We sell toys and small consumer electronics, and want a foldable camera quadcopter drone for beginners, flown with the 2.4 GHz handset that we already make.
We have moulding halls, a toolroom, a press shop, board assembly and packing lines, and the usual suppliers of castings, turned and sintered parts, springs, rubber, plating, printing, motors and cells.

1. Volume is 200,000 a year. Ex-works cost should stay under 14 US dollars with the battery, without the handset.
2. It flies for 0.14 h, a little over 8 minutes, on one 3.7 V lithium cell at about 15 W. It carries nothing but its own cameras.
3. Ready to fly, it weighs no more than 140 g.
4. It folds without tools, with nothing taken off, into a case that is 160 × 130 × 65 mm inside. In flight it is no more than 350 mm wide from side to side over the turning rotors, for use in living rooms.
5. One camera looks ahead and can be set anywhere from level to at least 55° down before take-off. Another looks straight down. Both send pictures to a phone over WiFi.
6. It senses walls on all four sides.
7. It survives 10 g landings on a hard, level floor. A blade that strikes furniture should yield, and a blocked rotor must lose power within 0.1 s.
8. The user changes the battery by hand and can't push it home the wrong way round. It charges from the 5 V micro-USB B lead that we already pack.
9. It is used indoors and in calm gardens, and takes off from carpet and gritty paving.
10. It should look like a small car, with white lights in front and some bright trim that reads as metal.

**Design reasoning**

### What one cell can lift

The pieces weigh 118 g, 64 g of it ABS. Leads and the boards' small parts come on top, so I size the drive for 120 g. The 2 g that this leaves them is an estimate, still to be weighed. That is 1.18 N, or 0.29 N a rotor in hover. Four rotors at 0.46 N on a full cell give 1.84 N, 1.56 times the weight. At the 140 g limit the ratio is still 1.34.

The flight asks for 15 W × 0.14 h = 2.1 Wh. A 600 mAh cell of 20 × 46.5 × 8 mm holds 2.2 Wh, so the rotors must be large and slow. Ideal hover power falls as the diameter grows.

A 10 g landing at 120 g, shared by four feet, is 0.12 × 98 / 4 = 2.9 N. I use 3 N.

### Turning large rotors with a small motor

The motor is a coreless brushed one, 8 × 16 mm, which runs at 65,000 rpm free on 3.7 V. Its torque constant is 3.7 V / 6,807 rad/s = 0.54 mN·m/A. A 117 mm rotor takes 4.4 mN·m at 8,100 rpm.

| Option | Result |
|---|---|
| Direct drive, 76 mm rotors | At equal efficiency, hover power rises by 117/76 to about 24 W: 5.6 minutes |
| Direct drive, 117 mm rotors | 4.4 / 0.54 = 8.1 A a motor, and 23 W of heat in its 0.35 ohm |
| Brushless motors | Six power switches for each motor, 24 in all; the cost aim rules them out |
| **Brushed motor, geared 5.33 to 1** | 0.83 mN·m at the motor; 1.9 A gives 1.03, which leaves a fifth for losses |

The rotor shaft is 1.5 mm steel in two sintered bronze bushes. Thrust holds the gear's hub against the lower bush. The shaft's length sets 0.2 mm of end play without shims.

Each blade swings on a post 8 mm from the rotor axis. It straightens as the rotor spins up and yields when it strikes something.

### Two layers of arms in a 65 mm case

With the rotors turning, the craft is 2 × (97 + 58.7) = 311 mm wide. The arms must therefore fold.

| Option | Result |
|---|---|
| All arms at one level, side by side | A second 24 mm pod on each side takes the 84 mm folded width to 132 mm, over the limit before blades are counted |
| Two levels, motors upright | About 31 mm a layer with the rotor: two layers with 1 mm between them leave some 2 mm under the lower pods |
| **Two levels, motors lying along the arms** | 19 mm a layer, from the cover's underside to the hub's top |

A lying motor needs a crown gear, which turns the drive through 90°. The pods are then 11 mm deep.

The rear arms lie 20 mm below the front ones and fold forward first. Their hubs pass 1 mm under the open front arms, which then fold back above them.

### Hinges that hold without a lock

Each arm turns on a 5 mm post and is trapped between two body mouldings, which a screw draws together. A bump on a moulded tongue drops into a notch at each end of the travel. The notch lies 4° beyond the stop, so the tongue keeps pressing the arm against it. ABS relaxes under a lasting bend, so the hold must also be measured after long storage.

The detent should let go at 40 to 50 mN·m, against 4.4 mN·m of rotor reaction. A 10 g stop nose first puts about 70 mN·m on a rear arm (12 g × 98 m/s² × 60 mm). That arm folds, and the user sets it back. Its blades may still be turning when they reach the frame, so crash tests must show what breaks.

The front arms carry the landing legs: 3 N × 83 mm = 250 N·mm at the hinge. The tail lands on two feet of the belly, so the rear arms bear only their own weight at 10 g, some 70 N·mm, or their thrust, 0.46 × 75 = 35 N·mm. The side walls at the root are therefore 2.2 mm in front and 1.6 mm behind.

### Body, battery and wiring

The upper shell, frame and belly stack vertically. The shell holds the flight board and the front hinges. The frame holds the battery's floor rails and the rear hinges, and the belly closes the underside.

The pack slides in from the tail on to a blade connector. An off-centre key, 1.8 mm high, passes a notch in the sill only when the pack is the right way round. The charging socket is in the pack's side, inside the craft when fitted, so the pack comes out to charge.

Two leads run down each arm and past the hinge post. A silicone sleeve grips them on each side of the hinge, so folding doesn't pull on the solder. Each motor has one low-side switch and a current shunt. Firmware cuts all four after 50 ms of a blocked rotor.

### Eyes ahead, below and around

The front camera tilts by hand from 0 to 65°. A servo would add a motor, a gear and a drive channel for something that is set before take-off. An O-ring on each pin, squeezed from 1.2 to 1.0 mm, holds the angle. The second camera is glued to the video board and looks through the belly.

The head on the back has four infrared emitters, pulsed in turn. One receiver under a reflecting dome serves all four directions, instead of four receivers.

### Materials and processes

At 200,000 a year moulds pay, and every housing part is injection moulded. Main walls are 0.9 to 1.2 mm with about 1° of draft. Where mould halves close along a notch, the steel mostly leans 3.5°.

| Pieces | Material | Process |
|---|---|---|
| Shell, frame, belly, arms, arm covers, button, head cover and base, pack case | ABS | injection moulding |
| Camera halves, bracket, hub plates | ABS, black | injection moulding; the bracket with two slides |
| Pod caps | ABS | injection moulding, chrome plating |
| Lamp lenses, receiver dome | PC | injection moulding |
| Hubs | PA6 | injection moulding |
| Blades | PP | injection moulding |
| Crown gears | acetal | injection moulding |
| Rotor shafts | stainless steel 304 | cold heading, knurling, grinding to length |
| Five boards | FR4 | etching, placing, reflow |
| Barometer ring | foam | die cutting |

Motors, brass pinions, bushes, O-rings, sleeves, camera modules, cell, connectors, switch and 42 tapping screws are bought.

### Assembly and repair

1. Each arm is built complete: bushes, motor, shaft with gear, cap, hub, cover, blades. The hub is pressed on while the pod is open, with the shaft's collar on an anvil.
2. Lenses and button go into the shell and the head on to its back, then the flight board, lamp board and front arms go in.
3. The frame, with the rear arms on it, lies beside the shell while all eight motor leads are soldered. Then it is screwed on.
4. The video board, camera and belly follow, and the pack last.

A blade changes with one screw. A motor means opening the body and soldering, which is the price of having no motor plugs.

### Check against the brief

The blades have no guard, and at 8,100 rpm their tips run at 50 m/s, within reach of fingers and faces: before release, each arm must carry a guard round its rotor that folds into the case with nothing taken off. The model doesn't have these guards yet, so safe use by beginners is missed. A rigid ring won't do: the folded rotors' axes lie 30 mm from the craft's middle, and a ring of 61 mm radius would run through the body. How the guard itself folds has to be worked out. Weight, power, landing load and folded size are given here without guards and must be worked out again with them.

The flight time allows 2.22 Wh / 0.14 h = 15.9 W, or about 122 g, which is 2 g more than the craft's 120 g without guards. Four bare PP rings of 2 × 2 mm section already weigh 5.5 g, so the mouldings must lose weight or the cell must grow.

| Need | Verdict |
|---|---|
| Safe for beginners in living rooms | Missed: fingers and faces can reach the blades |
| Under 14 dollars | Not costed: pieces, assembly and guards have to be priced before release. Brushed motors, hand tilt, one receiver and soldered leads serve it |
| 0.14 h | Missed with guards. 2.22 Wh / 15.5 W = 0.143 h at 120 g without them, to be tested, with no reserve |
| About 15 W, 3.7 V | Missed with guards: 15.5 × (125.5 / 120)^1.5 = 16.6 W with 5.5 g of rings, so the mouldings must lose weight. Without guards 4.2 A × 3.7 V = 15.5 W expected at 120 g, to be tested |
| 140 g | To be worked out with guards. Without them about 120 g |
| Case 160 × 130 × 65 mm | To be shown with guards. Without them about 143 × 114 × 55 mm with blades |
| 350 mm wide | Met: 311 mm from side to side over the rotors, which leaves 19 mm a side for guards, though 353 mm from corner to corner |
| Cameras | Met: 0 to 65°, where 55° is asked, and straight down. The WiFi link is to be tested |
| Your 2.4 GHz handset | Not shown. The flight board has a radio, but we need the handset's protocol from you, then a test of the link |
| Walls on four sides | To be tested, above all on dark surfaces and in garden sunlight, and with the guards on, which may reflect the side emitters |
| 10 g landing | To be tested, first at the front hinges |
| Blade yields; power off in 0.1 s | Blades pivot; the cut-off is set to 50 ms, to be tested |
| Battery by hand, one way round | Met by the key: upside down, its 1.8 mm meets 0.3 mm of play in the mouth; back to front, it lies 6.8 mm off its notch. The catch should need about 4 N, to be tested |
| Micro-USB B, 5 V | To be tested. The pack has its own charger board and socket |
| Carpet and grit | To be tested. The gears are covered, but the arms have vents and the bushes no seals |
| Car look, lights, bright trim | Met: bonnet and grille, two lamp lenses, four plated caps |

Weak spots that stay open:
- Thrust falls to 1.6 N at 3.7 V, 1.36 times the weight at 120 g and 1.3 times with 5.5 g of rings. Control in a calm garden has to be tried on a low cell.
- Some rib and boss roots stay sharp, and may crack first in a crash. The hinge posts' are among them, and must get the 0.3 mm radius of the other roots before the landing tests.

design.py (build123d, millimetres) builds the pieces and their assembly, and ends with product, the parts list, where each made piece names the folder of its shop programs. Part 1 of 3:

FILE: design.py
"""Folding camera quadcopter. The nose points to -y, so the craft's left side is +x."""
import math
from functools import cache
from typing import NamedTuple

from build123d import *


# ---- Moulding and screws
WALL, STOUT, LIGHT = 1.0, 1.2, 0.95  # LIGHT: the walls of the tub and the arms
THIN = 0.9  # walls that carry little: the belly's sides and the battery's case
DRAFT = 1.0
RIB_DRAFT = 0.6
SHUT_OFF = 3.5  # the lean of a notch's sides, along which the halves of the mould close on each other
INSIDE_R = 0.3  # at the roots of ribs and bosses, and in the small cases
CORNER_R = 0.5  # between the walls of the body and of the arms, which take the knocks
SMALL_SCREW, SMALL_PILOT, SMALL_CLEAR, SMALL_BOSS, SMALL_RECESS = 1.4, 1.1, 1.6, 3.2, 3
BODY_SCREW, BODY_PILOT, BODY_CLEAR, BODY_BOSS, BODY_RECESS = 1.7, 1.35, 1.9, 3.8, 3.6
PCB = 0.8

# ---- Levels of the body
RIM = 30.5  # upper shell on frame
CHIN = 29.4  # underside of the frame's nose plate
KEEL = 18.7  # frame on belly
BELLY = 9.5
SPINE = 19  # half width behind the wings of the nose
TAIL = 60


# ---- Arms: x runs from the rotor axis toward the hinge, z = 0 is the underside of the cover
class Arm(NamedTuple):
    rotor: tuple  # the left arm's rotor axis, and the level of its underside
    heading: float
    hinge: tuple
    fold: float
    half: float
    neck: tuple  # the -y and the +y edge, from where the beam leaves its width
    bevel: float
    eye: float
    root: float  # height of the root
    step: tuple  # where the top starts to fall to the root, on the -y and the +y edge
    vents: tuple  # first hole, pitch, half the distance of the rows, diameter
    saddles: tuple
    cover_end: float
    flank: float  # the side walls' thickness in the root
    brace: float  # the cross rib, where the open stop bears
    detent: float  # bearing of the detent from the hinge
    pose: float  # bearing of the blades
    stow: float  # turn of the hub for folding


FRONT = Arm((92, -70, 29.5), 145.4, (83, -2.3), 123, 6.5, (((56, -6.5), (67, -4.5), (73, -5), (79, -7.4), (83, -7.4)), ((83, 3.9), (73, 6.5))),
            0.4, 6.6, 8, (55, 61), (17.1, 4.4, 2.9, 2.6), (12.5, 23.7), 68, 2.2, 70.9, 270, 58.5, -8)
REAR = Arm((97, 70, 9.5), 198.4, (75.4, 0), -105, 5.6, (((75.4, -5.6),), ((75.4, 5.6),)),
           1.0, 6.2, 9, (61, 51.5), (14.7, 4, 1.9, 2.1), (12, 24.7), 53, 1.6, 68.7, 180, 121.5, -33)
ARM_H, COVER, RAMP, VENTS = 11, 1.2, 3, 6
COVER_RIM = 1.5
POD_R, LUG_Y, LUG_H, LUG_FIN, COVER_SCREW_X = 9.6, 10.1, 6.5, 1, 48
COVER_SCREWS = [(0, LUG_Y), (0, -LUG_Y), (COVER_SCREW_X, 0)]
LEG_TOP, LEG_FOOT, LEG_R = 11.2, 7.6, 3.6
COVER_SEAT = COVER + 1.1  # the covers' screws sink their heads below this level
POST_D, JOURNAL_PLAY, CUP_D, CUP_H, ROOT_X, ROOT_RIB = 5, 0.12, 6.8, 1.5, 53, 1.4
HINGE_PLAY = 0.05  # over and under the journal
JOURNAL_FOOT = COVER - 0.2 + CUP_H + HINGE_PLAY
TONGUE_L, TONGUE_W, TONGUE_TIP, TONGUE_ROOT, BUMP_H, BUMP_FLANK = 9, 6, 0.95, 1.5, 1.1, 50  # the detent lets go at 40 to 50 mN m
DETENT_LEAD = 4  # degrees by which each notch lies beyond its stop: the bump stays on the flank, and springs the arm against the stop
STOP_GAP, STOP_PEG, STOP_PEG_D = 0.03, 6.2, 2

# ---- Rotor drive, in the arm's frame
MOTOR_D, MOTOR_L, MOTOR_SHAFT, MOTOR_REACH, TERMINAL, MOTOR_X, MOTOR_Z = 8, 16, 1, 5, 1.6, 10.5, 5.6
MODULE, PINION_TEETH, CROWN_TEETH, SHIFT, BACKLASH, PRESSURE = 0.3, 9, 48, 0.3, 0.1, 20
RATIO = CROWN_TEETH / PINION_TEETH
PINION_X, PINION_L, PINION_BORE, PINION_ROOT, PINION_TIP = 6.2, 2.5, 0.98, 1.02, 1.74
CROWN_FACE, CROWN_TIP, CROWN_ROOT = (7, 7.9), 1.14, 1.88  # tip and root are depths under the motor's axis: the teeth engage two modules
BUSH_D, BUSH_L, BUSH_FLANGE, BUSH_FLANGE_H = 3, 1.7, 4, 0.5
TUBE = (5.05, 9.7)  # the faces that the two bushes' flanges bear on
END_PLAY = 0.2  # the gear stops on the shaft's collar and the hub on its end, so the shaft's length sets this
GEAR_PLAY = 0.05  # the share of it over the gear, which the thrust takes up; the rest lies under the hub
CROWN_WEB, CROWN_HUB = 0.9, (1.6, TUBE[0] - BUSH_FLANGE_H - GEAR_PLAY)
SHAFT_D, SHAFT_STEP, SHAFT_TOP, COLLAR_D, COLLAR_H = 1.5, TUBE[1] + BUSH_FLANGE_H, 12.8, 2.4, 0.5
SPIGOT_D = 1.3  # the hub's seat: its knurl, 1.4 over the crests, passes the gear's bore and the bushes untouched
PRESS, LIGHT_PRESS = 0.05, 0.03  # of the gear and the hub, on the shaft's knurls
BUSH_CRUSH, MOTOR_CRUSH = 0.06, 0.09  # only flats or ribs grip these
CAP_R, CAP_H, CAP_PEG, CAP_PEG_Y = 9.2, 1.9, 1.6, 5.4

# ---- Rotor, in the arm's frame
HUB_FOOT, HUB_DECK, HUB_NECK, HUB_TOP = SHAFT_STEP + END_PLAY - GEAR_PLAY, 14.4, 16.8, 19
HUB_FLOOR, HUB_SCREW_Z = 0.55, 17.85  # the floor that the shaft's end stops on, and the seat of the screw's head
HUB_L, HUB_W, HUB_SLEEVE = 24, 7.4, 3.8
PIVOT, PIVOT_D, BLADE_EYE, BLADE_ROOT, BLADE_FLAT = 8, 3, 6.8, 2.2, 12
BLADE_Z = (HUB_DECK + HUB_NECK) / 2
# distance from the pivot, leading edge (y, z), trailing edge (y, z), thickness, camber
BLADE = [(0, 7.2, 0.5, -9.2, -0.4, 2.1, 0), (8.5, 6.8, 2.1, -9, -1.1, 1.55, 0.4), (17, 6.2, 2.6, -8.3, -1.15, 1.25, 0.55),
         (25.5, 5.6, 2.35, -7.2, -0.95, 1.1, 0.5), (34, 5, 1.85, -6.1, -0.7, 1, 0.4), (42.5, 4.35, 1.3, -4.9, -0.5, 0.95, 0.3),
         (51, 3.7, 0.8, -3.7, -0.3, 0.9, 0.2)]
# the blade's plan: corners and their radii
BLADE_PLAN = [(0.5, -2.8, 0), (3, -3.6, 0), (12.5, -8.8, 12), (50.6, -3.6, 1.2), (50.6, 3.6, 1.2), (7, 6.8, 8), (2, 3.3, 0), (0.5, 2.8, 0)]
BLADE_SWING, BLADE_STOWED = (-119.4, 89.2), (88, -100)  # of the anticlockwise blades; the swing ends at the hub's plate
THRUST, TOP_RPM = 0.46, 8100  # newtons from one rotor on a full cell; at 3.7 V it gives 0.4 N at 7550 rpm, and it hovers at 6500 rpm
BLADE_EDGE = 0.6  # blunt edges, so that the melt fills them

# ---- Upper shell: y, lean of the sides and crown height of the bonnet; y, ridge x, outer x and ridge height of a wing
BONNET = [(-74, 2, 32.3), (-60, 2, 38.1), (-45, 2, 42.3), (-30, 2, 44.8), (-15, 2, 46), (0, 2.3, 46.6), (16, 3.4, 46.7), (32, 5.2, 46.4),
          (48, 7.5, 45.6), (63, 10, 44.4)]
FENDER = [(-70, 20.5, 29.5, 30.5), (-58, 22.2, 30.8, 37.2), (-46, 23.4, 31.8, 41.8), (-34, 23.9, 32.6, 43.9), (-22, 24, 33.2, 44.8),
          (-10, 24, 33.4, 45), (2, 24, 33.4, 44.8)]
LOFT_BASE, FENDER_END = 20, -2
VALLEY_R = 0.8  # between the bonnet and each wing
# level, the nose's outline from the middle outward, the tail's two corners
PLANS = [(RIM, [(0, -71), (10, -69.9), (19.8, -66.6), (25.3, -62.3), (28.7, -56), (30.3, -45), (31.4, -31), (32.3, -16), (32.2, -8), (29, -1)],
          [(22, 54), (16, TAIL)]),
         (36.5, [(0, -67), (9, -66.1), (17.8, -63.8), (23.3, -60.2), (27, -54.5), (29.6, -44.5), (31.1, -31), (32.1, -16), (32, -8), (28.8, -1)],
          [(22, 49.5), (15, 58)]),
         (48, [(0, -61), (8.5, -60.3), (16.5, -58.6), (21.5, -55.8), (25, -51), (28, -42.5), (30.1, -30), (31.3, -16), (31.2, -8.5), (28, -1.5)],
          [(22, 41), (13, 54)])]
NOSE_WALL = 1.55
GRILLE_Z, GRILLE_PITCH, GRILLE_RIBS, GRILLE_END = 31.1, 0.85, 4, -55.5
GRILLE_BAR, GRILLE_BAR_W = [(21, -75), (14.2, -60)], 1.2  # the bars lean in toward the bonnet
LAMP, LAMP_SIZE, LAMP_YAW = (22.7, -52.8), (6, 14.4), -11
LAMP_EYES, LAMP_EYE_D = (-2.6, 2.2), 4  # two round windows along each lens
SLITS = [((12, -19.5), (12.6, -36)), ((10.4, 32), (10.6, 45))]
SLIT_W = 0.8  # wide enough for a blade of steel
SLIT_TAIL, RELIEF = 7, 0.2  # each slit runs out in a shallow, tapering groove
ARCH, ARCH_X = FRONT.rotor[2] + FRONT.root + 0.3, 20.6
ARCH_STEP, ARCH_FLARE = 70.9, 0.5  # along the arm and beside it: outside the stop, the arch's edge stands back and leans
BUTTON, BUTTON_D, BUTTON_SEAT, BUTTON_TOP, BUTTON_PLAY, BUTTON_TRAVEL = (0, 25.5), 7, 44.5, 46.6, 0.3, 0.25
NOSE_SCREW, TAIL_SCREW, BELLY_SCREW = (7, -47.3), (15.7, 43), (9, -38.2)

# ---- Frame and belly
TUB = [(12.5, -43), (16.5, -38), (16.5, -27), (SPINE, -13), (SPINE, 57), (16, TAIL)]
SHOULDER = [(17, 27.7), (31.8, 41), (31.8, 54), (17, 59.6)]
SHOULDER_TOP, SHOULDER_SLOPE, SHOULDER_BEVEL = 28.6, 22, 1.4
EAR = [(16, 34.5), (24, 38.5), (31.8, 41), (31.8, 54), (16, 59.6)]
FOOT, BELLY_SEAT = (7.5, 54.5), BELLY + 2.5
RISER, SLACK_Y = (15.4, 31), 23  # the rear motors' leads come up here, after a loop that lets the frame lie aside for soldering

# ---- Obstacle head
HEAD_W, HEAD_L, HEAD_Z, HEAD_TOP, HEAD_R = 29, 34, 44.4, 53.3, 1.6
PORT_D, PORT_Z, DOME, DOME_D, DOME_H = 3.4, 49.7, (0, 6.3), 4.6, 1.6
DOME_SPIGOT, DOME_CONE = 3.6, 1.55  # the cone in its top reflects level echoes down to the receiver
RECEIVER, WELL, WELL_WALL = (0, 5.5), (8.6, 5.7), 1  # the receiver stands in a closed well
SHADE_BORE, SHADE_D, SHADE_L = 3.1, 3.6, 4  # a black sleeve on each emitter
RIDGE = [(4.8, -16), (13.2, -16), (12.2, 2), (8.6, 15.5), (5.8, 2)]
RIDGE_PEAK = (9.3, -8.5, 55)
HEAD_BOARD_Z, HEAD_SCREW, HEAD_LEAD, EMITTER_L = 46.9, (9.5, 11.5), (-4.6, -7.4), 6.6
HEAD_WINDOW = (8.8, -18.6, 7.5)  # in the shell under the head: half width, front and back
HEAD_GATE_Y = (WALL - HEAD_L) / 2  # the cover and the base are gated from below, where the window leaves the vestiges free

# ---- Camera: the housing's origin is on its tilt axis
TILT = (0, -58.5, 20)
CAM_W, CAM_H, CAM_FRONT, CAM_BACK, CAM_SCREW_X = 18.4, 10.6, 7.5, 4.8, 5.9
CHEEK, CHEEK_R, CHEEK_BEVEL, KNOB_D, KNOB_X, PIN_D = (10.2, 13.6), 6, 1.3, 5.8, 17.3, 3
BRACKET_PLATE, RING_CORD, RING_X = 1.3, 1.2, (CAM_W / 2 + CHEEK[0]) / 2
TILT_RANGE = 65
MODULE_W, MODULE_BASE, LENS_D, MODULE_L = 8, 2.5, 5.4, 7
MODULE_Z, FLEX_Y, DOWN_CAMERA = CAM_FRONT - 0.3 - MODULE_L, -3.15, (0, 13)

# ---- Boards
FLIGHT_Z, FLIGHT_HALF, FLIGHT_Y = 37.2, 14, (-29, 34.5)
FLIGHT_SCREWS = [(11, -13), (11, 22.5)]
FLIGHT_PEG, PEG_D = (11, -5.5), 2.2
BAROMETER = (0, 13)
FOAM, FOAM_HOLE, FOAM_BOSS, FOAM_H, FOAM_SQUEEZE = 11, 4, 8.4, 4, 0.26  # a ring: the barometer stands free in its hole, and breathes through the open cells
# The video board hangs under the frame, turned over about y, so that its sockets lie open until the belly goes on. Its x is the craft's -x.
VIDEO_Z, VIDEO_HALF, VIDEO_Y, VIDEO_SCREWS = BELLY + 0.3 + MODULE_L + PCB, 14, (-34, 7), [(11, -15.3), (-11, 4.5)]
VIDEO_FACE, VIDEO_CORNER, VIDEO_TAB = VIDEO_Z - PCB, (-9.3, -23), (5, 17.5)  # the lead comes round the cut corner; the tab carries a camera
LAMP_Z, LAMP_SCREW = 31.9, (11, -54)
LAMP_BOARD = [(20, -59), (24.6, -55), (26, -46), (19, -46), (16, -50.6)]
SWITCH_H = 4.3

# ---- Leads, and where they end: the middles of rows of solder holes, and of JST SH and flex sockets
PAIR_PITCH, ROW_PITCH, SH_PITCH = 3.6, 1.5, 1
MOTOR_PADS = {FRONT: (12.2, -24.8), REAR: (12.2, 30)}
LAMP_FEED, LAMP_PADS = (0, -13), (0, -54.5)
VIDEO_PLUG, HEAD_PLUG, VIDEO_SOCKET = (4.6, -25.6), (HEAD_LEAD[0], -25.6), (-10, -19.4)
FRONT_FLEX, DOWN_FLEX = (0, -29.4), (0, 1.4)
RADIO_AERIAL, WIFI_AERIAL = (12.2, 14), (-12.2, -3.5)
CELL_PADS, CELL_PITCH = (0, 2.4), 3.2
SH_MOUTH, SH_CORE, FLEX_MOUTH = 2.6, 1.4, 4.4
WIRE, MOTOR_WIRE, CELL_WIRE, FLEX, FLEX_W, BEND = 0.5, 0.6, 1.1, 0.15, 12.5, 3.2
LEAD_Z, LEAD_Y, LEAD_BY = 3.6, 2.6, 4.35  # in an arm: the motor leads' level, their line, and how far from the hinge's axis they pass
SLEEVE_BORE, SLEEVE_D, SLEEVE_L, FORK_GAP = 1.5, 2.5, 3, 2
FORKS = {FRONT: ((14, -34), 0), REAR: ((11, 47), 90)}  # where the body grips the motor leads, and their bearing there

# ---- Battery pack: z = 0 is its underside
PACK_Z, PACK_HALF, PACK_H, PACK_Y, PACK_SPLIT = 23.1, 12.6, 12, (-18, 66), 4.4
PACK_NOSE, NOSE_ANGLE = (0.6, 1.3), 25  # the lead-in under and over the pack's nose
KEY_X, KEY_W, KEY_H = 3.4, 0.9, 1.8  # a key along the underside: upside down, the pack stops at the mouth
GRIP_Y, GRIP_RIBS, GRIP_PITCH, GRIP_H = 61.2, 3, 1.9, 0.6  # ribs for finger and thumb, under and over the end that stands proud
RAIL_W, FLOOR_RAIL_X, ROOF_RAIL_X, GUIDE_Y = 0.95, 5.6, 7.6, (4, 24)
PACK_STOP, PACK_GATE_X = 3, 8  # the end stop stays under the gates of the case, which lie beside the plug
PACK_SCREWS, PACK_TOWER = [(8.3, 2), (8.3, 58)], 2.3
CELL, CELL_Y = (20, 46.5, 8), 30.3
CHARGER_HALF, CHARGER_Y, USB_Y = 11.2, (-16.6, 5), -6
CHARGE_LAMP, CHARGE_LAMP_HOLE = (3.4, -2.6), 2  # the charger's red lamp shows through this hole in the lid
LATCH_L, LATCH_W, LATCH_T, BARB, BARB_Y, LATCH_BEND = 20, 10.4, 1.65, 1.2, 56.6, 8  # lets go at about 4 N
PLUG_W, PLUG_L, SOCKET_L, BLADE_PITCH = 10, 4, 5.5, 4.5
PLUG_Y = PACK_Y[0] - 0.2


# ---- Sketch and feature helpers
def tan(degrees):
    return math.tan(math.radians(degrees))


def both(*points):
    """Each point, and its twin on the other side."""
    return [(s * p[0], *p[1:]) for p in points for s in (1, -1)]


def whole(half):
    """A closed outline from its +x half."""
    return [*half, *[(-x, y) for x, y in reversed(half) if x]]


def flipped(points, side):
    return [(side * x, y) for x, y in points[::side]]


def row(at, count, pitch):
    """Points along x, about their middle."""
    return [(at[0] + pitch * (k - (count - 1) / 2), *at[1:]) for k in range(count)]


def oblong(x0, x1, y0, y1):
    return [(x0, y0), (x1, y0), (x1, y1), (x0, y1)]


def shrunk(points, by):
    """An anticlockwise polygon with every side moved inward."""
    moved = []
    for before, p, after in zip(points[-1:] + points[:-1], points, points[1:] + points[:1]):
        m, n = ((Vector(*b) - Vector(*a)).normalized().rotate(Axis.Z, 90) for a, b in ((before, p), (p, after)))
        q = Vector(*p) + (m + n) * (by / (1 + m.dot(n)))
        moved.append((q.X, q.Y))
    return moved


def outline(points, z=0, r=0, inset=0):
    face = Face(Wire.make_polygon([(x, y, z) for x, y in shrunk(points, inset)]))
    return face.fillet_2d(max(r - inset, 0.2), face.vertices()) if r else face


def side_view(points, x):
    """A polygon of (y, z) in the plane at x."""
    return Face(Wire.make_polygon([(x, y, z) for y, z in points]))


def block(points, z0, z1, r=0, inset=0, draft=DRAFT):
    """An outline at z0, drafted toward z1."""
    lean = abs(z1 - z0) * tan(draft)
    return Solid.make_loft([outline(points, z, r, i).outer_wire() for z, i in ((z0, inset), (z1, inset + lean))], ruled=True)


def rib(x0, x1, y0, y1, root, tip, draft=RIB_DRAFT):
    """A rib of these sizes at its tip, thicker toward its root."""
    return block(oblong(min(x0, x1), max(x0, x1), y0, y1), tip, root, draft=-draft)


def boss(at, root, tip, d, draft=RIB_DRAFT):
    """A round boss or core pin along z, of diameter d at its tip."""
    plane = Plane((*at, tip), z_dir=(0, 0, root - tip))
    if not draft:
        return Solid.make_cylinder(d / 2, abs(root - tip), plane)
    return Solid.make_cone(d / 2, d / 2 + abs(root - tip) * tan(draft), abs(root - tip), plane)


def pin(at, z0, z1, d):
    return boss(at, z0, z1, d, 0)


def pilot(at, mouth, floor, d):
    """A drafted hole for a tapping screw, cored down to the wall."""
    return boss(at, mouth, floor, d + 0.05 - 2 * abs(mouth - floor) * tan(RIB_DRAFT))


def eased(core, end, r=INSIDE_R):
    """A core with the edges of its lower (0) or upper (-1) end rounded."""
    return core.fillet(r, core.edges().group_by(Axis.Z)[end])


def level_edges(shape, z):
    """The edges that lie flat at this level."""
    return shape.edges().filter_by(lambda edge: all(abs((edge @ t).Z - z) < 0.001 for t in (0, 0.5, 1)))


def slab(x0, x1, y0, y1, z0, z1):
    return Solid.make_box(abs(x1 - x0), abs(y1 - y0), abs(z1 - z0), Plane((min(x0, x1), min(y0, y1), min(z0, z1))))


def pair(shape):
    """A feature of the left side, and its mirror image."""
    return [shape, shape.mirror(Plane.YZ)]


def arm_place(arm, side=1):
    x, y, z = arm.rotor
    return Pos(side * x, y, z) * Rot(0, 0, arm.heading if side > 0 else 180 - arm.heading)


def arm_point(arm, x, y, turn=0):
    """Where a point of the left arm lies in plan, with the arm folded by turn."""
    p = Vector(*arm.hinge) + (Vector(x, y) - Vector(*arm.hinge)).rotate(Axis.Z, turn)
    p = Vector(*arm.rotor[:2]) + p.rotate(Axis.Z, arm.heading)
    return p.X, p.Y


def hinge_point(arm):
    return arm_point(arm, *arm.hinge)


def detent_place(arm):
    """On the plate under the left hinge's detent, x pointing away from the hinge."""
    return Pos(*hinge_point(arm), arm.rotor[2] + COVER - 0.2) * Rot(0, 0, arm.detent) * Pos(arm.eye - WALL / 2, 0, 0)


def ridge(length, height):
    """The detent's bump, or its notch."""
    foot = (height + 0.3) / tan(BUMP_FLANK) + 0.4
    return Solid.extrude(side_view([(-foot, -0.3), (foot, -0.3), (0.4, height), (-0.4, height)], -length / 2), (length, 0, 0))


def tongue_slot(arm):
    """The U-shaped slot that frees the detent's tongue."""
    half = TONGUE_W / 2
    slot = [(-2, -half - 1), (TONGUE_L, -half - 1), (TONGUE_L, -half), (-1, -half), (-1, half), (TONGUE_L, half), (TONGUE_L, half + 1), (-2, half + 1)]
    return detent_place(arm) * Solid.extrude(outline(slot, 0.1), (0, 0, -1.6))


def hinge_seat(arm):
    """What the plate under a hinge gains and loses: a cup for the screw's head, and the detent, whose tongue thickens toward its root."""
    at, top = hinge_point(arm), arm.rotor[2] + COVER - 0.2
    half = TONGUE_W / 2
    underside = [(-1.5, -TONGUE_TIP), (0, -TONGUE_TIP), (TONGUE_L, -TONGUE_ROOT)]
    wedge, relief = (detent_place(arm) * Solid.extrude(Face(Wire.make_polygon([(x, -w, z) for x, z in points])), (0, 2 * w, 0)) for w, points in (
        (half + 2.2, [*underside[1:], (TONGUE_L + 2.5, -TONGUE_ROOT), (TONGUE_L + 6, -TONGUE_TIP)]), (half + 0.5, [*underside, (-1.5, -2)])))
    gains = [boss(at, top - 0.3, top + CUP_H, CUP_D), detent_place(arm) * ridge(1.6, BUMP_H), wedge]
    losses = [boss(at, top - 1.5, top + CUP_H - WALL, BODY_RECESS), pin(at, top, top + CUP_H + 0.1, BODY_CLEAR), tongue_slot(arm), relief]
    return [s for g in gains for s in pair(g)], [s for g in losses for s in pair(g)]


def hinge_post(arm, roof):
    """The journal that an arm turns on."""
    return boss(hinge_point(arm), roof, arm.rotor[2] + COVER - 0.2 + CUP_H, POST_D)


def hinge_pilot(arm, depth):
    tip = arm.rotor[2] + COVER - 0.2 + CUP_H
    return pilot(hinge_point(arm), tip - 0.1, tip + depth, BODY_PILOT)


def hinge_ribs(arm, roof, inward, along):
    """A cross of ribs is the journal's shoulder, and ties it to the walls."""
    (x, y), seat = hinge_point(arm), arm.rotor[2] + arm.root + HINGE_PLAY
    return [rib(x - inward, x + 5.8, y - 0.5, y + 0.5, roof, seat),
            block(oblong(x - 0.5, x + 0.5, y - along, y + along), seat, roof, 0.3, draft=-RIB_DRAFT)]


def sleeve_notch():
    """A U, open downward, that squeezes a sleeve on to a motor's two leads. The sleeve lies along x."""
    r = FORK_GAP / 2
    return Solid.make_cylinder(r, SLEEVE_L, Plane((-SLEEVE_L / 2, 0, 0), z_dir=(1, 0, 0))).fuse(slab(-SLEEVE_L / 2, SLEEVE_L / 2, -r, r, -3, 0))


def fork_place(arm, side=1):
    (x, y), bearing = FORKS[arm]
    return Pos(side * x, y, arm.rotor[2] + LEAD_Z) * Rot(0, 0, bearing)


def lead_fork(arm, roof):
    """Hangs from the roof, and keeps the pull of the folding arm from the solder joints."""
    half = FORK_GAP / 2 + WALL
    return fork_place(arm) * rib(-ROOT_RIB / 2, ROOT_RIB / 2, -half, half, roof - arm.rotor[2] - LEAD_Z, COVER - LEAD_Z).cut(sleeve_notch())


# ---- Upper shell
def section(points, y, inset):
    """A smooth section across y, drawn from its control polygon of (x, z)."""
    poles = [(x, y, z) for x, z in shrunk(points, inset)]
    knots = [0, 0, *range(len(poles) - 1), len(poles) - 2, len(poles) - 2]
    return Wire([Edge.make_bspline(poles, knots, 2), Edge.make_line(poles[-1], poles[0])])


def lowered(rows, k, inset):
    """A row's height, less what a sloping wall needs to keep its thickness."""
    a, b = rows[max(k - 1, 0)], rows[min(k + 1, len(rows) - 1)]
    return rows[k][-1] - inset * (math.hypot(1, (b[-1] - a[-1]) / (b[0] - a[0])) - 1)


@cache
def bonnet(inset=0.0):
    sections = []
    for k, (y, lean, _) in enumerate(BONNET):
        top = lowered(BONNET, k, inset)
        side = [(SPINE + (RIM - z) * tan(lean), z) for z in (LOFT_BASE, top - 7.5, top - 1.9)]
        sections.append(section(whole([*side, (side[-1][0] - 5, top - 0.65), (5, top)]), y, inset))
    return Solid.make_loft(sections)


@cache
def fender(inset=0.0):
    sections = []
    for k, (y, crest, outer, _) in enumerate(FENDER):
        top = lowered(FENDER, k, inset)
        poles = [(outer + 0.6, LOFT_BASE - 2), (outer, top - 8), (outer - 2.6, top - 2), (crest + 1.8, top + 0.1), (crest - 3, top - 0.1),
                 (17.6, top - 3), (13, top - 8), (12, LOFT_BASE - 2)]
        sections.append(section(poles, y, inset))
    end = Plane((0, FENDER_END - inset, RIM), z_dir=(0, -1, -tan(6)))
    return Solid.make_loft(sections).split(end)


def plan(nose, tail, z, inset=0.0):
    """The body's outline from above: a smooth nose, and a tail with cut corners."""
    points = whole([*nose, (22, nose[-1][1] + 4), *tail])
    points = [(x, y, z) for x, y in shrunk(points, inset)]
    count = len(nose)
    front = points[1 - count:] + points[:count]
    return Wire([Edge.make_spline(front, parameters=[math.copysign(s, k) for k in range(1 - count, count) for s in [nose_run(abs(k))]]),
                 *Wire.make_polygon(points[count - 1:len(points) - count + 2], close=False).edges()])


def nose_run(k):
    nose = PLANS[0][1]
    return sum(math.dist(a, b) for a, b in zip(nose[:k], nose[1:]))


def plan_at(z, inset=0.0):
    """The outline at a level of the grille."""
    (z0, *low), (z1, *high) = PLANS[:2]
    t = (z - z0) / (z1 - z0)
    nose, tail = ([(a + (c - a) * t, b + (d - b) * t) for (a, b), (c, d) in zip(p, q)] for p, q in zip(low, high))
    return plan(nose, tail, z, inset)


@cache
def envelope(inset=0.0):
    """Shapes the nose, the flanks and the tail. The sloping nose is thicker, for its grille."""
    wires = []
    for k, (z, nose, tail) in enumerate(PLANS):
        more = inset * (NOSE_WALL / WALL - 1) * 1.6
        nose = [(x, y + more * min(1, max(0, (-y - 45) / 15))) for x, y in nose]
        wires.append(plan(nose, tail, z - (0.5 if inset and not k else 0), inset))
    return Solid.make_loft(wires, ruled=True)


@cache
def skin(inset=0.0):
    body = bonnet(inset).fuse(*pair(fender(inset))).solid()
    if not inset:  # the valleys between the bonnet and the wings
        valleys = body.edges().filter_by(lambda edge: abs(abs((edge @ 0.5).X) - SPINE) < 2 and (edge @ 0.5).Z > ARCH)
        body = body.fillet(VALLEY_R, valleys.sort_by(SortBy.LENGTH)[-2:])
    return (body & envelope(inset)).solid()


def hollow():
    """The shell's inside, rounded in the tail and in the ends of the wings."""
    edges = skin(WALL).edges().filter_by(lambda edge: (edge @ 0.5).Z > RIM + 1)
    tail = edges.filter_by_position(Axis.Y, 50, TAIL) - level_edges(skin(WALL), PLANS[1][0])
    ends = edges.filter_by_position(Axis.Y, FENDER_END - 3, FENDER_END).filter_by(lambda edge: abs((edge @ 0.5).X) > SPINE + 1)
    return skin(WALL).fillet(CORNER_R, [*tail, *ends])


def lamp_oval(grow=0.0, back=0.0):
    with BuildSketch(Plane.XY.offset(RIM + 2)) as oval:
        with Locations(Pos(*LAMP) * Rot(0, 0, LAMP_YAW) * Pos(0, back)):
            Ellipse(LAMP_SIZE[0] / 2 + grow, LAMP_SIZE[1] / 2 + grow)
    return Solid.extrude(oval.sketch.face(), (0, 0, 14))


def shell_notches():
    """Open toward the rim: the front arms' arches and the battery's mouth. Just inside an arch's front edge lies the open stop,
    which leans no more than the arm's side, and bears on all its height."""
    flare = FRONT.half + ARCH_FLARE
    edge = [arm_point(FRONT, x, y) for x, y in ((ARCH_STEP, flare - 2), (ARCH_STEP, flare), (60, flare))]
    arch = block([(40, FENDER_END + 0.5), (ARCH_X, FENDER_END + 0.5), (ARCH_X, -26), *edge], RIM - 1, ARCH, draft=SHUT_OFF)
    stop = block(oblong(ARCH_STEP - 2, FRONT.brace + 2.1, 0, FRONT.half + STOP_GAP + COVER * tan(DRAFT)), 0, ARCH - FRONT.rotor[2])
    return [*pair(arch.fuse(arm_place(FRONT) * stop)), rib(-PACK_HALF - 0.2, PACK_HALF + 0.2, 54, TAIL + 2, RIM - 1, PACK_Z + PACK_H + 0.2, SHUT_OFF)]


def head_outline(grow=0.0):
    return oblong(-HEAD_W / 2 - grow, HEAD_W / 2 + grow, -HEAD_L / 2 - grow, HEAD_L / 2 + grow)


def head_pocket():
    return block(head_outline(0.1), HEAD_Z, HEAD_Z + 5, HEAD_R, draft=-DRAFT)


def grille_steps():
    """Terraces in three fields, between two bars."""
    inner, outer = ([(x + s * GRILLE_BAR_W / 2, y) for x, y in GRILLE_BAR] for s in (-1, 1))
    corner = [outer[0], (33, outer[0][1]), (33, GRILLE_END), (SPINE, GRILLE_END), outer[1]]
    fields = [whole(inner), *[flipped(corner, s) for s in (1, -1)]]
    steps = []
    for k in range(GRILLE_RIBS):
        z = GRILLE_Z + k * GRILLE_PITCH
        riser = Pos(0, 0, -0.6) * Face(plan_at(z + 0.6, 0.08))
        steps += [Solid.extrude(f, (0, 0, 3.2)) for field in fields for f in outline(field, z).cut(riser).faces()]
    return steps


def slit_tails():
    tails = []
    for a, b in SLITS:
        end = Vector(*b)
        way = (end - Vector(*a)).normalized()
        across = way.rotate(Axis.Z, 90)
        corners = [end + way * run + across * s * width / 2 for run, width, s in (
            (-1, SLIT_W - 0.1, -1), (SLIT_TAIL, 0.25, -1), (SLIT_TAIL, 0.25, 1), (-1, SLIT_W - 0.1, 1))]
        tails += pair(Solid.extrude(outline([(p.X, p.Y) for p in corners], 40), (0, 0, 9)).cut(bonnet(RELIEF)))
    return tails


def front_stop_peg():
    return arm_point(FRONT, FRONT.brace, FRONT.half + STOP_PEG)


def front_stop(roof):
    """A buttress behind the edge of the arch. It is pegged to the frame, so that it is held at both ends."""
    x, y, top, tip = FRONT.brace, FRONT.half, roof - FRONT.rotor[2], RIM - FRONT.rotor[2]
    ribs = rib(x - 3, x + 1.7, y - 0.4, y + STOUT, top, tip).fuse(rib(x - 0.6, x + 0.6, y, y + STOP_PEG, top, tip))
    return (arm_place(FRONT) * ribs).fuse(boss(front_stop_peg(), roof, RIM, STOP_PEG_D + 0.3))


@cache
def make_upper_shell():
    roof, board_top, bay_top = 49, FLIGHT_Z + PCB, PACK_Z + PACK_H + 0.2
    foam_top = board_top + FOAM_H * (1 - FOAM_SQUEEZE)
    x, y = TAIL_SCREW
    stop = [arm_point(FRONT, u, v - STOP_GAP, FRONT.fold) for u, v in FRONT.neck[0][2:0:-1]]
    stop = [((stop[0][0] * (1 - t) + stop[1][0] * t), (stop[0][1] * (1 - t) + stop[1][1] * t)) for t in (0.5, 0.8)]
    side_wall = rib(ARCH_X - WALL, ARCH_X - 0.1, -13, FENDER_END - 0.2, roof, RIM)
    rooted = [  # of the left side; their roots are rounded
        lead_fork(FRONT, roof),
        boss(NOSE_SCREW, roof, RIM, BODY_BOSS - 0.3, DRAFT),
        boss(LAMP_SCREW, roof, LAMP_Z + PCB, SMALL_BOSS),
        boss(FLIGHT_SCREWS[1], roof, board_top, SMALL_BOSS),
        rib(ROOF_RAIL_X, ROOF_RAIL_X + RAIL_W, FLIGHT_Y[1] + 0.7, TAIL, roof, bay_top),  # leads the pack in, under the flight board's screws
        block([*stop, (ARCH_X - 0.5, stop[1][1]), (ARCH_X - 0.5, stop[0][1])], RIM, roof, draft=-RIB_DRAFT)]  # the folded arm's stop
    inside = [
        block(head_outline(0.1 + WALL), HEAD_Z - WALL, roof, HEAD_R + WALL, draft=-DRAFT),
        boss(BUTTON, roof, BUTTON_SEAT, BUTTON_D + 2.6),
        *pair(hinge_post(FRONT, roof)),
        *[boss(p, roof, RIM, BODY_BOSS - 0.3, DRAFT) for p in both(TAIL_SCREW)],
        *pair(rib(x, SPINE + 1, y - 1.2, y + 1.2, roof, RIM)),
        *[boss(p, roof, board_top, SMALL_BOSS) for p in both(FLIGHT_SCREWS[0])],
        *[boss(p, roof, bay_top, PEG_D) for p in both(FLIGHT_PEG)],
        rib(-ROOF_RAIL_X - RAIL_W / 2, ROOF_RAIL_X + RAIL_W / 2, BARB_Y + 0.2, TAIL, roof, bay_top),  # a square face for the pack's barb
        # presses the foam, and shuts its hole
        boss(BAROMETER, HEAD_Z - 0.5, foam_top, FOAM_BOSS).cut(boss(BAROMETER, foam_top - 0.1, HEAD_Z, FOAM_BOSS - 0.1 - 2 * WALL))]
    with BuildPart() as shell:
        add(skin())
        add(hollow(), mode=Mode.SUBTRACT)
        add([*pair((front_stop(roof) & skin(WALL / 2)).solid()), *pair(boss(front_stop_peg(), RIM + 0.5, CHIN + 0.1, STOP_PEG_D))])
        add(shell_notches(), mode=Mode.SUBTRACT)
        add(pair((side_wall & skin(WALL / 2)).solid()))
        for feature in hinge_ribs(FRONT, roof, 6, 8):
            add(pair((feature & skin(WALL / 2)).solid()))
            fillet(shell.edges(Select.NEW).filter_by_position(Axis.Z, ARCH + 0.3, roof), INSIDE_R)
        for feature in rooted:
            add(pair((feature & skin(WALL / 2)).solid()))
            fillet(shell.edges(Select.NEW), INSIDE_R)
        add([s for feature in inside for s in (feature & skin(WALL / 2)).solids()])
        add(head_pocket(), mode=Mode.SUBTRACT)
        add(grille_steps(), mode=Mode.SUBTRACT)
        add(pair(lamp_oval(0.05)), mode=Mode.SUBTRACT)
        with BuildSketch(Plane.XY.offset(40)):
            for a, b in SLITS:
                for p, q in zip(both(a), both(b)):
                    SlotArc(Edge.make_line(p, q), SLIT_W)
            with Locations(BUTTON):
                Circle(BUTTON_D / 2 + 0.2)
            with Locations(*both(HEAD_SCREW)):
                Circle(SMALL_CLEAR / 2)
        extrude(amount=9, mode=Mode.SUBTRACT)
        # the head covers this window, and its plug passes here
        extrude(outline(oblong(-HEAD_WINDOW[0], *HEAD_WINDOW), HEAD_Z, 2), 2 * WALL, dir=(0, 0, -1), mode=Mode.SUBTRACT)
        add([*slit_tails(), *shell_pilots()], mode=Mode.SUBTRACT)
    return shell.part


def shell_pilots():
    return [*pair(hinge_pilot(FRONT, 11.3)),
            *[pilot(p, RIM - 0.1, RIM + depth, BODY_PILOT) for at, depth in ((NOSE_SCREW, 9.4), (TAIL_SCREW, 11.4)) for p in both(at)],
            *[pilot(p, FLIGHT_Z + 0.7, FLIGHT_Z + depth, SMALL_PILOT) for at, depth in zip(FLIGHT_SCREWS, (6.1, 7.4)) for p in both(at)],
            *[pilot(p, LAMP_Z + 0.7, LAMP_Z + 6.2, SMALL_PILOT) for p in both(LAMP_SCREW)]]


LENS_SEAT, LENS_BACK = WALL + 0.04, WALL + 1.1


@cache
def make_lens_left():
    with BuildPart() as lens:
        add(fender() & lamp_oval())
        add((fender(LENS_SEAT) & lamp_oval(0.7, 1.5)).solid() & envelope(LENS_SEAT))  # glue flange
        add(fender(LENS_BACK), mode=Mode.SUBTRACT)
        add([Pos(*LAMP) * Rot(0, 0, LAMP_YAW) * pin((0, y), RIM + 2, RIM + 16, LAMP_EYE_D) - fender(RELIEF) for y in LAMP_EYES], mode=Mode.SUBTRACT)
    return lens.part


def make_lens_right():
    with BuildPart() as lens:
        mirror(make_lens_left(), Plane.YZ)
    return lens.part


def make_power_button():
    foot, flange = FLIGHT_Z + PCB + SWITCH_H, BUTTON_SEAT - BUTTON_PLAY
    with BuildPart() as button:
        with BuildSketch(Plane.XZ):
            with BuildLine():
                Polyline((0, BUTTON_TOP), (0, foot), (1.1, foot), (1.2, BUTTON_TOP - 1.4), (BUTTON_D / 2 - 1.1, BUTTON_TOP - 1.4),
                         (BUTTON_D / 2 - 1.05, flange - WALL),
                         (BUTTON_D / 2 + 1, flange - WALL), (BUTTON_D / 2 + 1, flange), (BUTTON_D / 2, flange), (BUTTON_D / 2 - 0.05, BUTTON_TOP - 0.3))
                TangentArc((0, BUTTON_TOP), (BUTTON_D / 2 - 0.05, BUTTON_TOP - 0.3), tangent=(1, 0))
            make_face()
        revolve(axis=Axis.Z)
    return button.part


# ---- Obstacle head
HEAD_PORTS = [Rot(0, 0, 90 * k) * Pos(0, -(HEAD_W if k % 2 else HEAD_L) / 2, 0) for k in range(4)]


def head_body(inset=0.0):
    body = block(head_outline(), HEAD_Z - bool(inset), HEAD_TOP - inset, HEAD_R, inset, 1.5)
    return body.chamfer(0.4, None, body.edges().group_by(Axis.Z)[-1]) if not inset else eased(body, -1)


def head_notches():
    """A round-topped notch in each wall; the base's tabs close them to four ports."""
    foot = PORT_D / 2 + (PORT_Z - HEAD_Z + 1) * tan(SHUT_OFF)
    with BuildSketch(Plane.XZ.offset(1)) as notch:
        with Locations((0, PORT_Z)):
            Circle(PORT_D / 2)
        Polygon((-foot, HEAD_Z - 1), (foot, HEAD_Z - 1), (PORT_D / 2, PORT_Z), (-PORT_D / 2, PORT_Z), align=None)
    return [port * Solid.extrude(notch.sketch.face(), (0, 2.7, 0)) for port in HEAD_PORTS]


def head_ridge():
    foot = [(x, y, HEAD_TOP - 0.05) for x, y in RIDGE]
    sides = [Face(Wire.make_polygon([a, b, RIDGE_PEAK])) for a, b in zip(foot, foot[1:] + foot[:1])]
    return Solid(Shell([Face(Wire.make_polygon(foot)), *sides])).fix()


def receiver_well():
    """Walls from the roof down to the board, so that light reaches the receiver only through the dome."""
    (x, y), (w, l), foot = RECEIVER, WELL, HEAD_BOARD_Z + PCB
    room = oblong(x - w / 2, x + w / 2, y - l / 2, y + l / 2)
    return block(room, foot, HEAD_TOP - 0.3, 0.5, -WELL_WALL, -RIB_DRAFT).cut(block(room, foot, HEAD_TOP, 0.5, 0, RIB_DRAFT))


def make_head_cover():
    with BuildPart() as cover:
        add([head_body(), *pair(head_ridge())])
        add([head_body(WALL), *head_notches()], mode=Mode.SUBTRACT)
        add(pair(Pos(0, 0, -WALL - 0.05) * head_ridge()), mode=Mode.SUBTRACT)
        add([receiver_well(), *[boss(p, HEAD_TOP - 0.3, HEAD_BOARD_Z + PCB, SMALL_BOSS) for p in both(HEAD_SCREW)]])
        add([pin(p, HEAD_BOARD_Z, HEAD_TOP - WALL, SMALL_PILOT) for p in both(HEAD_SCREW)], mode=Mode.SUBTRACT)
        add(pin(DOME, HEAD_TOP - 2, HEAD_TOP + 1, DOME_SPIGOT + 0.1), mode=Mode.SUBTRACT)
    return cover.part


def make_head_base():
    foot = PORT_D / 2 + (PORT_Z - HEAD_Z) * tan(SHUT_OFF) - 0.1
    sides = block(oblong(-foot, foot, -1, 3), HEAD_Z, PORT_Z, draft=SHUT_OFF)  # they lean as the cover's notches do
    tab = block(oblong(-foot - 1, foot + 1, 0, 1.3), HEAD_Z, PORT_Z - 0.9, draft=RIB_DRAFT) & sides
    tab = tab.cut(Solid.make_cylinder(PORT_D / 2, 3, Plane((0, -1, PORT_Z), z_dir=(0, 1, 0))))
    with BuildPart() as base:
        extrude(outline(head_outline(), HEAD_Z, HEAD_R, WALL + 0.15), WALL)
        extrude(outline(whole([(9.5, -12), (9.5, 5), (4, 12)]), HEAD_Z, 2), WALL, mode=Mode.SUBTRACT)
        add([port * tab for port in HEAD_PORTS])
        add([boss(p, HEAD_Z + 0.5, HEAD_BOARD_Z, SMALL_BOSS + 0.4) for p in both(HEAD_SCREW)])
        add([boss((x, -y), HEAD_Z + 0.5, HEAD_BOARD_Z, 1.6) for x, y in both((HEAD_SCREW[0] + 1.5, HEAD_SCREW[1] + 2))])
        add([pin(p, HEAD_Z, HEAD_BOARD_Z, SMALL_CLEAR) for p in both(HEAD_SCREW)], mode=Mode.SUBTRACT)
    return base.part


def make_receiver_dome():
    r = DOME_D / 2
    with BuildPart() as dome:
        with BuildSketch(Plane.XZ):
            with BuildLine():
                Polyline((r - 0.02, DOME_H - 0.5), (r, 0), (DOME_SPIGOT / 2, 0), (DOME_SPIGOT / 2 - 0.02, -WALL), (0, -WALL),
                         (0, DOME_H - DOME_CONE), (DOME_CONE, DOME_H), (r - 0.5, DOME_H))
                TangentArc((r - 0.5, DOME_H), (r - 0.02, DOME_H - 0.5), tangent=(1, 0))
            make_face()
        revolve(axis=Axis.Z)
    return dome.part


def make_emitter_sleeve():
    with BuildPart() as sleeve:
        with BuildSketch(Plane.XZ):
            Circle(SHADE_D / 2)
            Circle(SHADE_BORE / 2, mode=Mode.SUBTRACT)
        extrude(amount=-SHADE_L)
    return sleeve.part


# ---- Frame and belly
def tub(inset=0.0):
    return block(whole(TUB), RIM, KEEL + inset, 1.8, inset)


def hood_roof(inset):
    return Plane((SPINE, 0, SHOULDER_TOP), z_dir=(-tan(SHOULDER_SLOPE), 0, -1)).offset(inset)


def hood(inset=0.0):
    """A block under a sloping roof, bevelled in front."""
    a, b = (Vector(x, y, SHOULDER_TOP - (x - SPINE) * tan(SHOULDER_SLOPE) - SHOULDER_BEVEL) for x, y in SHOULDER[:2])
    inward = Vector(b.X - a.X, b.Y - a.Y).normalized().rotate(Axis.Z, 90)
    bevel = Plane(a, z_dir=(inward + Vector(0, 0, 1)).cross(b - a)).offset(inset)
    return block(SHOULDER, KEEL - bool(inset), RIM, 2, inset).split(hood_roof(inset)).split(bevel)


def shoulder(inset=0.0):
    """The hood over the left rear hinge."""
    return (hood(inset) - tub(WALL / 2 if not inset else 0)).solid()


def shoulder_core():
    """The hood's inside, rounded in all its corners."""
    core = hood(WALL).split(Plane((SPINE, 0, RIM), z_dir=(1, 0, -tan(DRAFT)))).solid()
    under_roof = core.edges().filter_by(lambda edge: min((edge @ 0).Z, (edge @ 1).Z) > KEEL)
    at_tub = core.edges().filter_by_position(Axis.X, 0, SPINE).filter_by_position(Axis.Z, KEEL, RIM)
    return core.fillet(CORNER_R, [*under_roof, *(at_tub - under_roof)])


def frame_mouth():
    """With a notch in its sill for the pack's key."""
    keyway = rib(KEY_X - KEY_W / 2 - 0.35, KEY_X + KEY_W / 2 + 0.35, TAIL - 2, TAIL + 0.5, PACK_Z, PACK_Z - KEY_H - 0.4, SHUT_OFF)
    return rib(-PACK_HALF - 0.2, PACK_HALF + 0.2, TAIL - 2.5, TAIL + 1, RIM + 1, PACK_Z - 0.1, SHUT_OFF).fuse(keyway)


def floor_rail():
    """Leads the pack in, and is the frame's keel: its root is rounded."""
    floor, start, end = KEEL + LIGHT, PACK_Y[0] - 0.5, TAIL - 0.8
    lean = (PACK_Z - 0.1 - floor) * tan(RIB_DRAFT)
    foot = FLOOR_RAIL_X - lean, FLOOR_RAIL_X + RAIL_W + lean
    with BuildPart() as rail:
        with BuildSketch(Plane.XZ.offset(-end)) as profile:
            Polygon((foot[0], floor), (foot[1], floor), (FLOOR_RAIL_X + RAIL_W, PACK_Z - 0.1), (FLOOR_RAIL_X, PACK_Z - 0.1), align=None)
            Polygon(*oblong(foot[0] - WALL, foot[1] + WALL, floor - 0.2, floor), align=None)
            fillet(profile.vertices().group_by(Axis.Y)[1].sort_by(Axis.X)[1:3], CORNER_R)
        extrude(amount=end - start)
    return rail.part


def frame_recesses():
    """Cored from below: the wells of the two tail screws."""
    return [boss(p, KEEL - 1, RIM - WALL, BODY_RECESS) for p in both(TAIL_SCREW)]


@cache
def make_frame():
    floor = KEEL + WALL
    gains, losses = hinge_seat(FRONT)
    chin = Face(plan_at(RIM)) & outline(whole([(40, -80), (40, -24), (29.5, -14.5), (20.4, -7.5), (20.4, FENDER_END), (15, FENDER_END)]), RIM)
    rooted = [  # of the left side; their roots are rounded
        rib(5, 11, PACK_Y[0] - 1.65, PACK_Y[0] - 0.05, floor - 0.2, PACK_Z + PACK_STOP),  # the pack's end stop
        *[rib(PACK_HALF + 0.3, SPINE - 0.6, y, y + 1, floor - 0.2, RIM) for y in GUIDE_Y],  # its side guides
        boss(BELLY_SCREW, KEEL + 0.2, BELLY_SEAT, BODY_BOSS), lead_fork(REAR, KEEL + 0.2)]
    with BuildPart() as frame:
        extrude(chin.faces(), RIM - CHIN, dir=(0, 0, -1))
        add(tub())
        fillet(level_edges(frame, CHIN).filter_by(lambda edge: tub().distance_to(edge @ 0.5) < 0.01), CORNER_R)
        add(pair(shoulder()))
        add([eased(tub(LIGHT), 0, CORNER_R), *pair(shoulder_core()), frame_mouth()], mode=Mode.SUBTRACT)
        corner = [(SPINE - 0.5, TAIL - 4.2), (SPINE - 0.5, TAIL - 3.2), (SPINE - 3.2, TAIL - 0.5), (SPINE - 4.2, TAIL - 0.5)]
        add(pair(block(corner, RIM, floor - 0.2, draft=-DRAFT)))  # the tail's corners are thicker, against knocks
        for feature in [s for cross in hinge_ribs(REAR, RIM, 7, 6.5) for s in pair((cross & hood(WALL / 2)).solid())]:
            add(feature)
            fillet(frame.edges(Select.NEW).filter_by_position(Axis.Z, KEEL + 0.3, RIM), INSIDE_R)
        for feature in rooted:
            add(pair(feature))
            fillet(frame.edges(Select.NEW), INSIDE_R)
        add([*gains, *pair(hinge_post(REAR, RIM).split(hood_roof(WALL / 2)))])
        add(pair(hinge_pilot(REAR, 12.3)), mode=Mode.SUBTRACT)
        # battery rails, tabs on the side guides that locate the upper shell, and screw columns
        add([*pair(floor_rail()), *[s for y in GUIDE_Y for s in pair(rib(SPINE - 4, SPINE - 1.4, y, y + 1, RIM - 0.4, RIM + 1.5))],
             *[boss(p, floor - 0.2, RIM, BODY_RECESS + 1.95) for p in both(TAIL_SCREW)]])
        add(boss(DOWN_CAMERA, KEEL + 0.2, VIDEO_Z, 1.6))  # backs the video board behind its camera
        for x, y in VIDEO_SCREWS:  # the video board's bosses, and a rest across from each
            add([boss((-x, y), KEEL + 0.2, z, SMALL_BOSS - 0.2) for z in (VIDEO_Z, floor + 1.3)] + [boss((x, y), KEEL + 0.2, VIDEO_Z, 1.6)])
            add(pin((-x, y), VIDEO_Z, floor + 1.3, SMALL_PILOT), mode=Mode.SUBTRACT)
        add([*losses, *frame_recesses(), *[pin(p, RIM - 2, RIM + 1, BODY_CLEAR) for p in both(NOSE_SCREW, TAIL_SCREW)],
             *[pin(p, BELLY, KEEL, BODY_PILOT) for p in both(BELLY_SCREW)],
             *pair(pin(front_stop_peg(), CHIN - 1, RIM, STOP_PEG_D + 0.15))], mode=Mode.SUBTRACT)
        # windows, for lightness and air, and for the leads to the video board and the rear motors
        with BuildSketch(Plane.XY.offset(KEEL)):
            for x, width, spans in ((0, 27, [(-35, -21)]), (0, 9.4, [(-17, DOWN_CAMERA[1] - 1.5), (DOWN_CAMERA[1] + 1.5, 33), (36, 57)]),
                                    (12.2, 9.8, [(-13, 2.5), (6.5, 23), (26, 38), (50, 56)])):
                for front, back in spans:
                    with Locations(*both((x, (front + back) / 2))):
                        RectangleRounded(width, back - front, 1.5)
        extrude(amount=WALL, mode=Mode.SUBTRACT)
        with BuildSketch(Plane.XY.offset(CHIN)):  # the camera's bracket covers this one
            with Locations((0, TILT[1] + 1.5)):
                RectangleRounded(17, 12, 1.5)
        extrude(amount=RIM - CHIN, mode=Mode.SUBTRACT)
    return frame.part


def belly_body(inset=0.0):
    top = (RIM - KEEL) * tan(DRAFT)
    ears = [block(flipped(EAR, s), KEEL, BELLY + inset, 2, inset) for s in (1, -1)]
    return block(whole(TUB), KEEL, BELLY + inset, 1.8, top + inset * THIN / WALL).fuse(*ears)

def belly_notches():
    """Open toward the rim: the rear arms' gates, whose edges are their stops, and the way for the camera's flex."""
    opened = [arm_point(REAR, x, -REAR.half - STOP_GAP) for x in (60, REAR.hinge[0])]
    folded = [arm_point(REAR, x, REAR.half + STOP_GAP, REAR.fold) for x in (REAR.hinge[0], 58)]
    floor = BELLY + WALL
    gate = block([*opened, *folded, (42, 32)], floor, KEEL + 2, draft=-SHUT_OFF)
    return [*pair(gate), rib(-FLEX_W / 2 - 0.6, FLEX_W / 2 + 0.6, TUB[0][1] - 1, TUB[0][1] + 2.5, KEEL + 1, KEEL - 1.5, SHUT_OFF)]


def belly_foot():
    x, y = FOOT
    return Solid.make_loft([outline(oblong(x - w, x + w, y - front, y + back), z, 0.5).outer_wire()
                            for z, w, front, back in ((BELLY + 0.2, 1.1, 3.6, 4.3), (0, 0.65, 0.5, 3.5))], ruled=True)


def rear_stop():
    """A pillar behind the edge of the gate. Its head stands inside the frame's hood, so that it is held at both ends."""
    pillar = arm_place(REAR) * rib(REAR.brace - 3, REAR.brace + 3.5, -REAR.half - 6, -REAR.half + 0.4, WALL - 0.3, KEEL + 1.5 - BELLY)
    return [(pillar & room).solid() for room in (belly_body(WALL / 2), block(SHOULDER, KEEL - 1, KEEL + 2, 2, WALL + 0.1))]


def belly_recesses():
    return [boss(p, BELLY - 1, BELLY_SEAT - WALL, BODY_RECESS) for p in both(BELLY_SCREW)]


@cache
def make_belly():
    floor = BELLY + WALL
    gains, losses = hinge_seat(REAR)
    with BuildPart() as belly:
        add(belly_body())
        add(eased(belly_body(WALL).solid(), 0, CORNER_R), mode=Mode.SUBTRACT)
        add([s for part in rear_stop() for s in pair(part)])
        add(belly_notches(), mode=Mode.SUBTRACT)
        add([*gains, *pair(belly_foot())])
        add([boss(p, floor - 0.2, BELLY_SEAT + 1, BODY_BOSS + 2.1) for p in both(BELLY_SCREW)])
        add([*[boss(p, BELLY_SEAT + 2, BELLY_SEAT, BODY_BOSS + 0.2) for p in both(BELLY_SCREW)], *belly_recesses()], mode=Mode.SUBTRACT)
        add([*losses, *[pin(p, BELLY, BELLY_SEAT, BODY_CLEAR) for p in both(BELLY_SCREW)]], mode=Mode.SUBTRACT)
        add([pin(DOWN_CAMERA, BELLY, floor, LENS_D + 0.8), boss(DOWN_CAMERA, floor, floor - 0.4, LENS_D + 0.8, 45)], mode=Mode.SUBTRACT)
        with BuildSketch(Plane.XY.offset(BELLY)):  # vents
            for y, length, count in ((-24, 17, 9), (-3.5, 20, 9), (29, 20, 9)):
                with Locations((0, y)):
                    with GridLocations(3.3, 1, count, 1):
                        SlotOverall(length, 2, rotation=90)
        extrude(amount=WALL, mode=Mode.SUBTRACT)
    return belly.part


# ---- Arms
def beam_outline(arm):
    return [(0, -arm.half), *arm.neck[0], *arm.neck[1], (0, arm.half)]


def arm_ramp(arm, inset):
    """The head and the foot of the step to the root, on either side of the arm."""
    middle, skew = sum(arm.step) / 2 - 0.6 * inset, (arm.step[1] - arm.step[0]) / 2 / arm.half
    return [((middle + skew * y, y, ARM_H - inset + 0.01), (middle + skew * y + RAMP, y, arm.root - inset)) for y in (-12, 12)]


def arm_body(arm, inset=0.0):
    """Pod, beam and eye, with the top stepped down to the root."""
    low, top, lean = COVER - bool(inset), ARM_H - inset, (ARM_H - COVER) * tan(DRAFT)
    bevel = arm.bevel * (0.4 if inset else 1)
    levels = [(low, inset), (top - bevel, inset + lean), (top, inset + lean + bevel)]
    beam = Solid.make_loft([outline(beam_outline(arm), z, 0, i).outer_wire() for z, i in levels], ruled=True)
    pod, eye = (boss(at, low, top, 2 * (r - inset - lean), DRAFT) for at, r in (((0, 0), POD_R), (arm.hinge, arm.eye)))
    ends = [Wire.make_polygon([head, foot, (100, *foot[1:]), (100, head[1], 13), (*head[:2], 13)]) for head, foot in arm_ramp(arm, inset)]
    return beam.fuse(pod, eye).cut(Solid.make_loft(ends, ruled=True))


def arm_channel(arm):
    """The hollow of an arm, rounded under its roof. Toward the root it narrows between thicker flanks."""
    low, roof, lid, wide, narrow = COVER - 1, ARM_H - LIGHT, arm.root - LIGHT, arm.half - LIGHT, arm.half - arm.flank
    funnel = [(0, wide), (ROOT_X, wide), (ROOT_X + RAMP, narrow)]
    sides = [*[(x, -y) for x, y in funnel], *[p for p in shrunk(beam_outline(arm), arm.flank) if p[0] > ROOT_X + RAMP], *funnel[::-1]]
    (head, foot), (across, _) = ([Vector(*p) for p in edge] for edge in arm_ramp(arm, LIGHT))
    beam = eased(block(sides, low, roof), -1, max(CORNER_R, 0.7 * arm.bevel)).split(Plane(head, z_dir=(across - head).cross(foot - head)))
    pod, eye = (boss(at, low, top, 2 * (r - LIGHT - (top - low) * tan(DRAFT)), DRAFT) for at, r, top in (((0, 0), POD_R, roof), (arm.hinge, arm.eye, lid)))
    return beam.fuse(*[eased(core, -1, CORNER_R) for core in (block(sides, low, lid), pod, eye)])


def bush_seat(face, way):
    """Eight flats, which the bush crushes."""
    corner = Vector(1, tan(22.5)) * (BUSH_D - BUSH_CRUSH) / 2
    return Solid.extrude(outline([tuple(corner.rotate(Axis.Z, 45 * k))[:2] for k in range(8)], face), (0, 0, way * (BUSH_L + 0.15)))


def arm_top_cores(arm):
    """Cored from above: the journal's bore, the leads' way out of the eye, and the upper bush's well and seat."""
    x, y = arm.hinge
    return [boss(arm.hinge, ARM_H, JOURNAL_FOOT, POST_D + JOURNAL_PLAY),
            block(oblong(x + 2.1, x + arm.eye + 1, y + LEAD_BY - 1, y + arm.eye + 1), LEAD_Z - 0.8, ARM_H, 1.2, draft=-SHUT_OFF),
            boss((0, 0), ARM_H + 1, TUBE[1], BUSH_FLANGE + 0.5), bush_seat(TUBE[1], -1)]


def arm_pilots():
    """For the cover's screws, with room for the seats of their heads."""
    return [core for p in COVER_SCREWS
            for core in (pilot(p, COVER_SEAT - 0.1, COVER + 4.5, SMALL_PILOT), boss(p, COVER - 1, COVER_SEAT, SMALL_RECESS + 2 * WALL + 0.2))]


def arm_notches(arm):
    """The detent drops into these, open and folded. The stops keep it from their middles, so its tongue stays bent."""
    lead = math.copysign(DETENT_LEAD, arm.fold)
    return [Pos(*arm.hinge, COVER - 0.17) * Rot(0, 0, arm.detent - arm.heading - turn) * Pos(arm.eye - WALL / 2, 0, 0) * ridge(2, BUMP_H)
            for turn in (-lead, arm.fold + lead)]


def motor_room(grip=0.0):
    return Solid.make_cylinder(MOTOR_D / 2 - grip, MOTOR_L + 1, Plane((MOTOR_X, 0, MOTOR_Z), z_dir=(1, 0, 0)))


def sleeve_place(arm, side=1):
    return Pos(arm.brace, side * LEAD_Y, LEAD_Z)


def root_ribs(arm):
    """They stiffen the root, tie the journal to the walls, and carry the push of the stop. The leads pass under the rib on the +y side."""
    (x, y), lid, t, foot = arm.hinge, arm.root - WALL / 2, ROOT_RIB / 2, JOURNAL_FOOT
    spine = block([(arm.brace, -t), (x - 2, y - 2 * t), (x - 2, y + 2 * t), (arm.brace, t)], foot, lid, draft=-RIB_DRAFT)
    brace = rib(arm.brace - t, arm.brace + t, -9, 9, lid, COVER).cut(sleeve_place(arm) * sleeve_notch())
    return [spine, brace, rib(x - t, x + t, y - 9, y, lid, foot), rib(x - t, x + t, y, y + 9, lid, LEAD_Z + 0.9)]
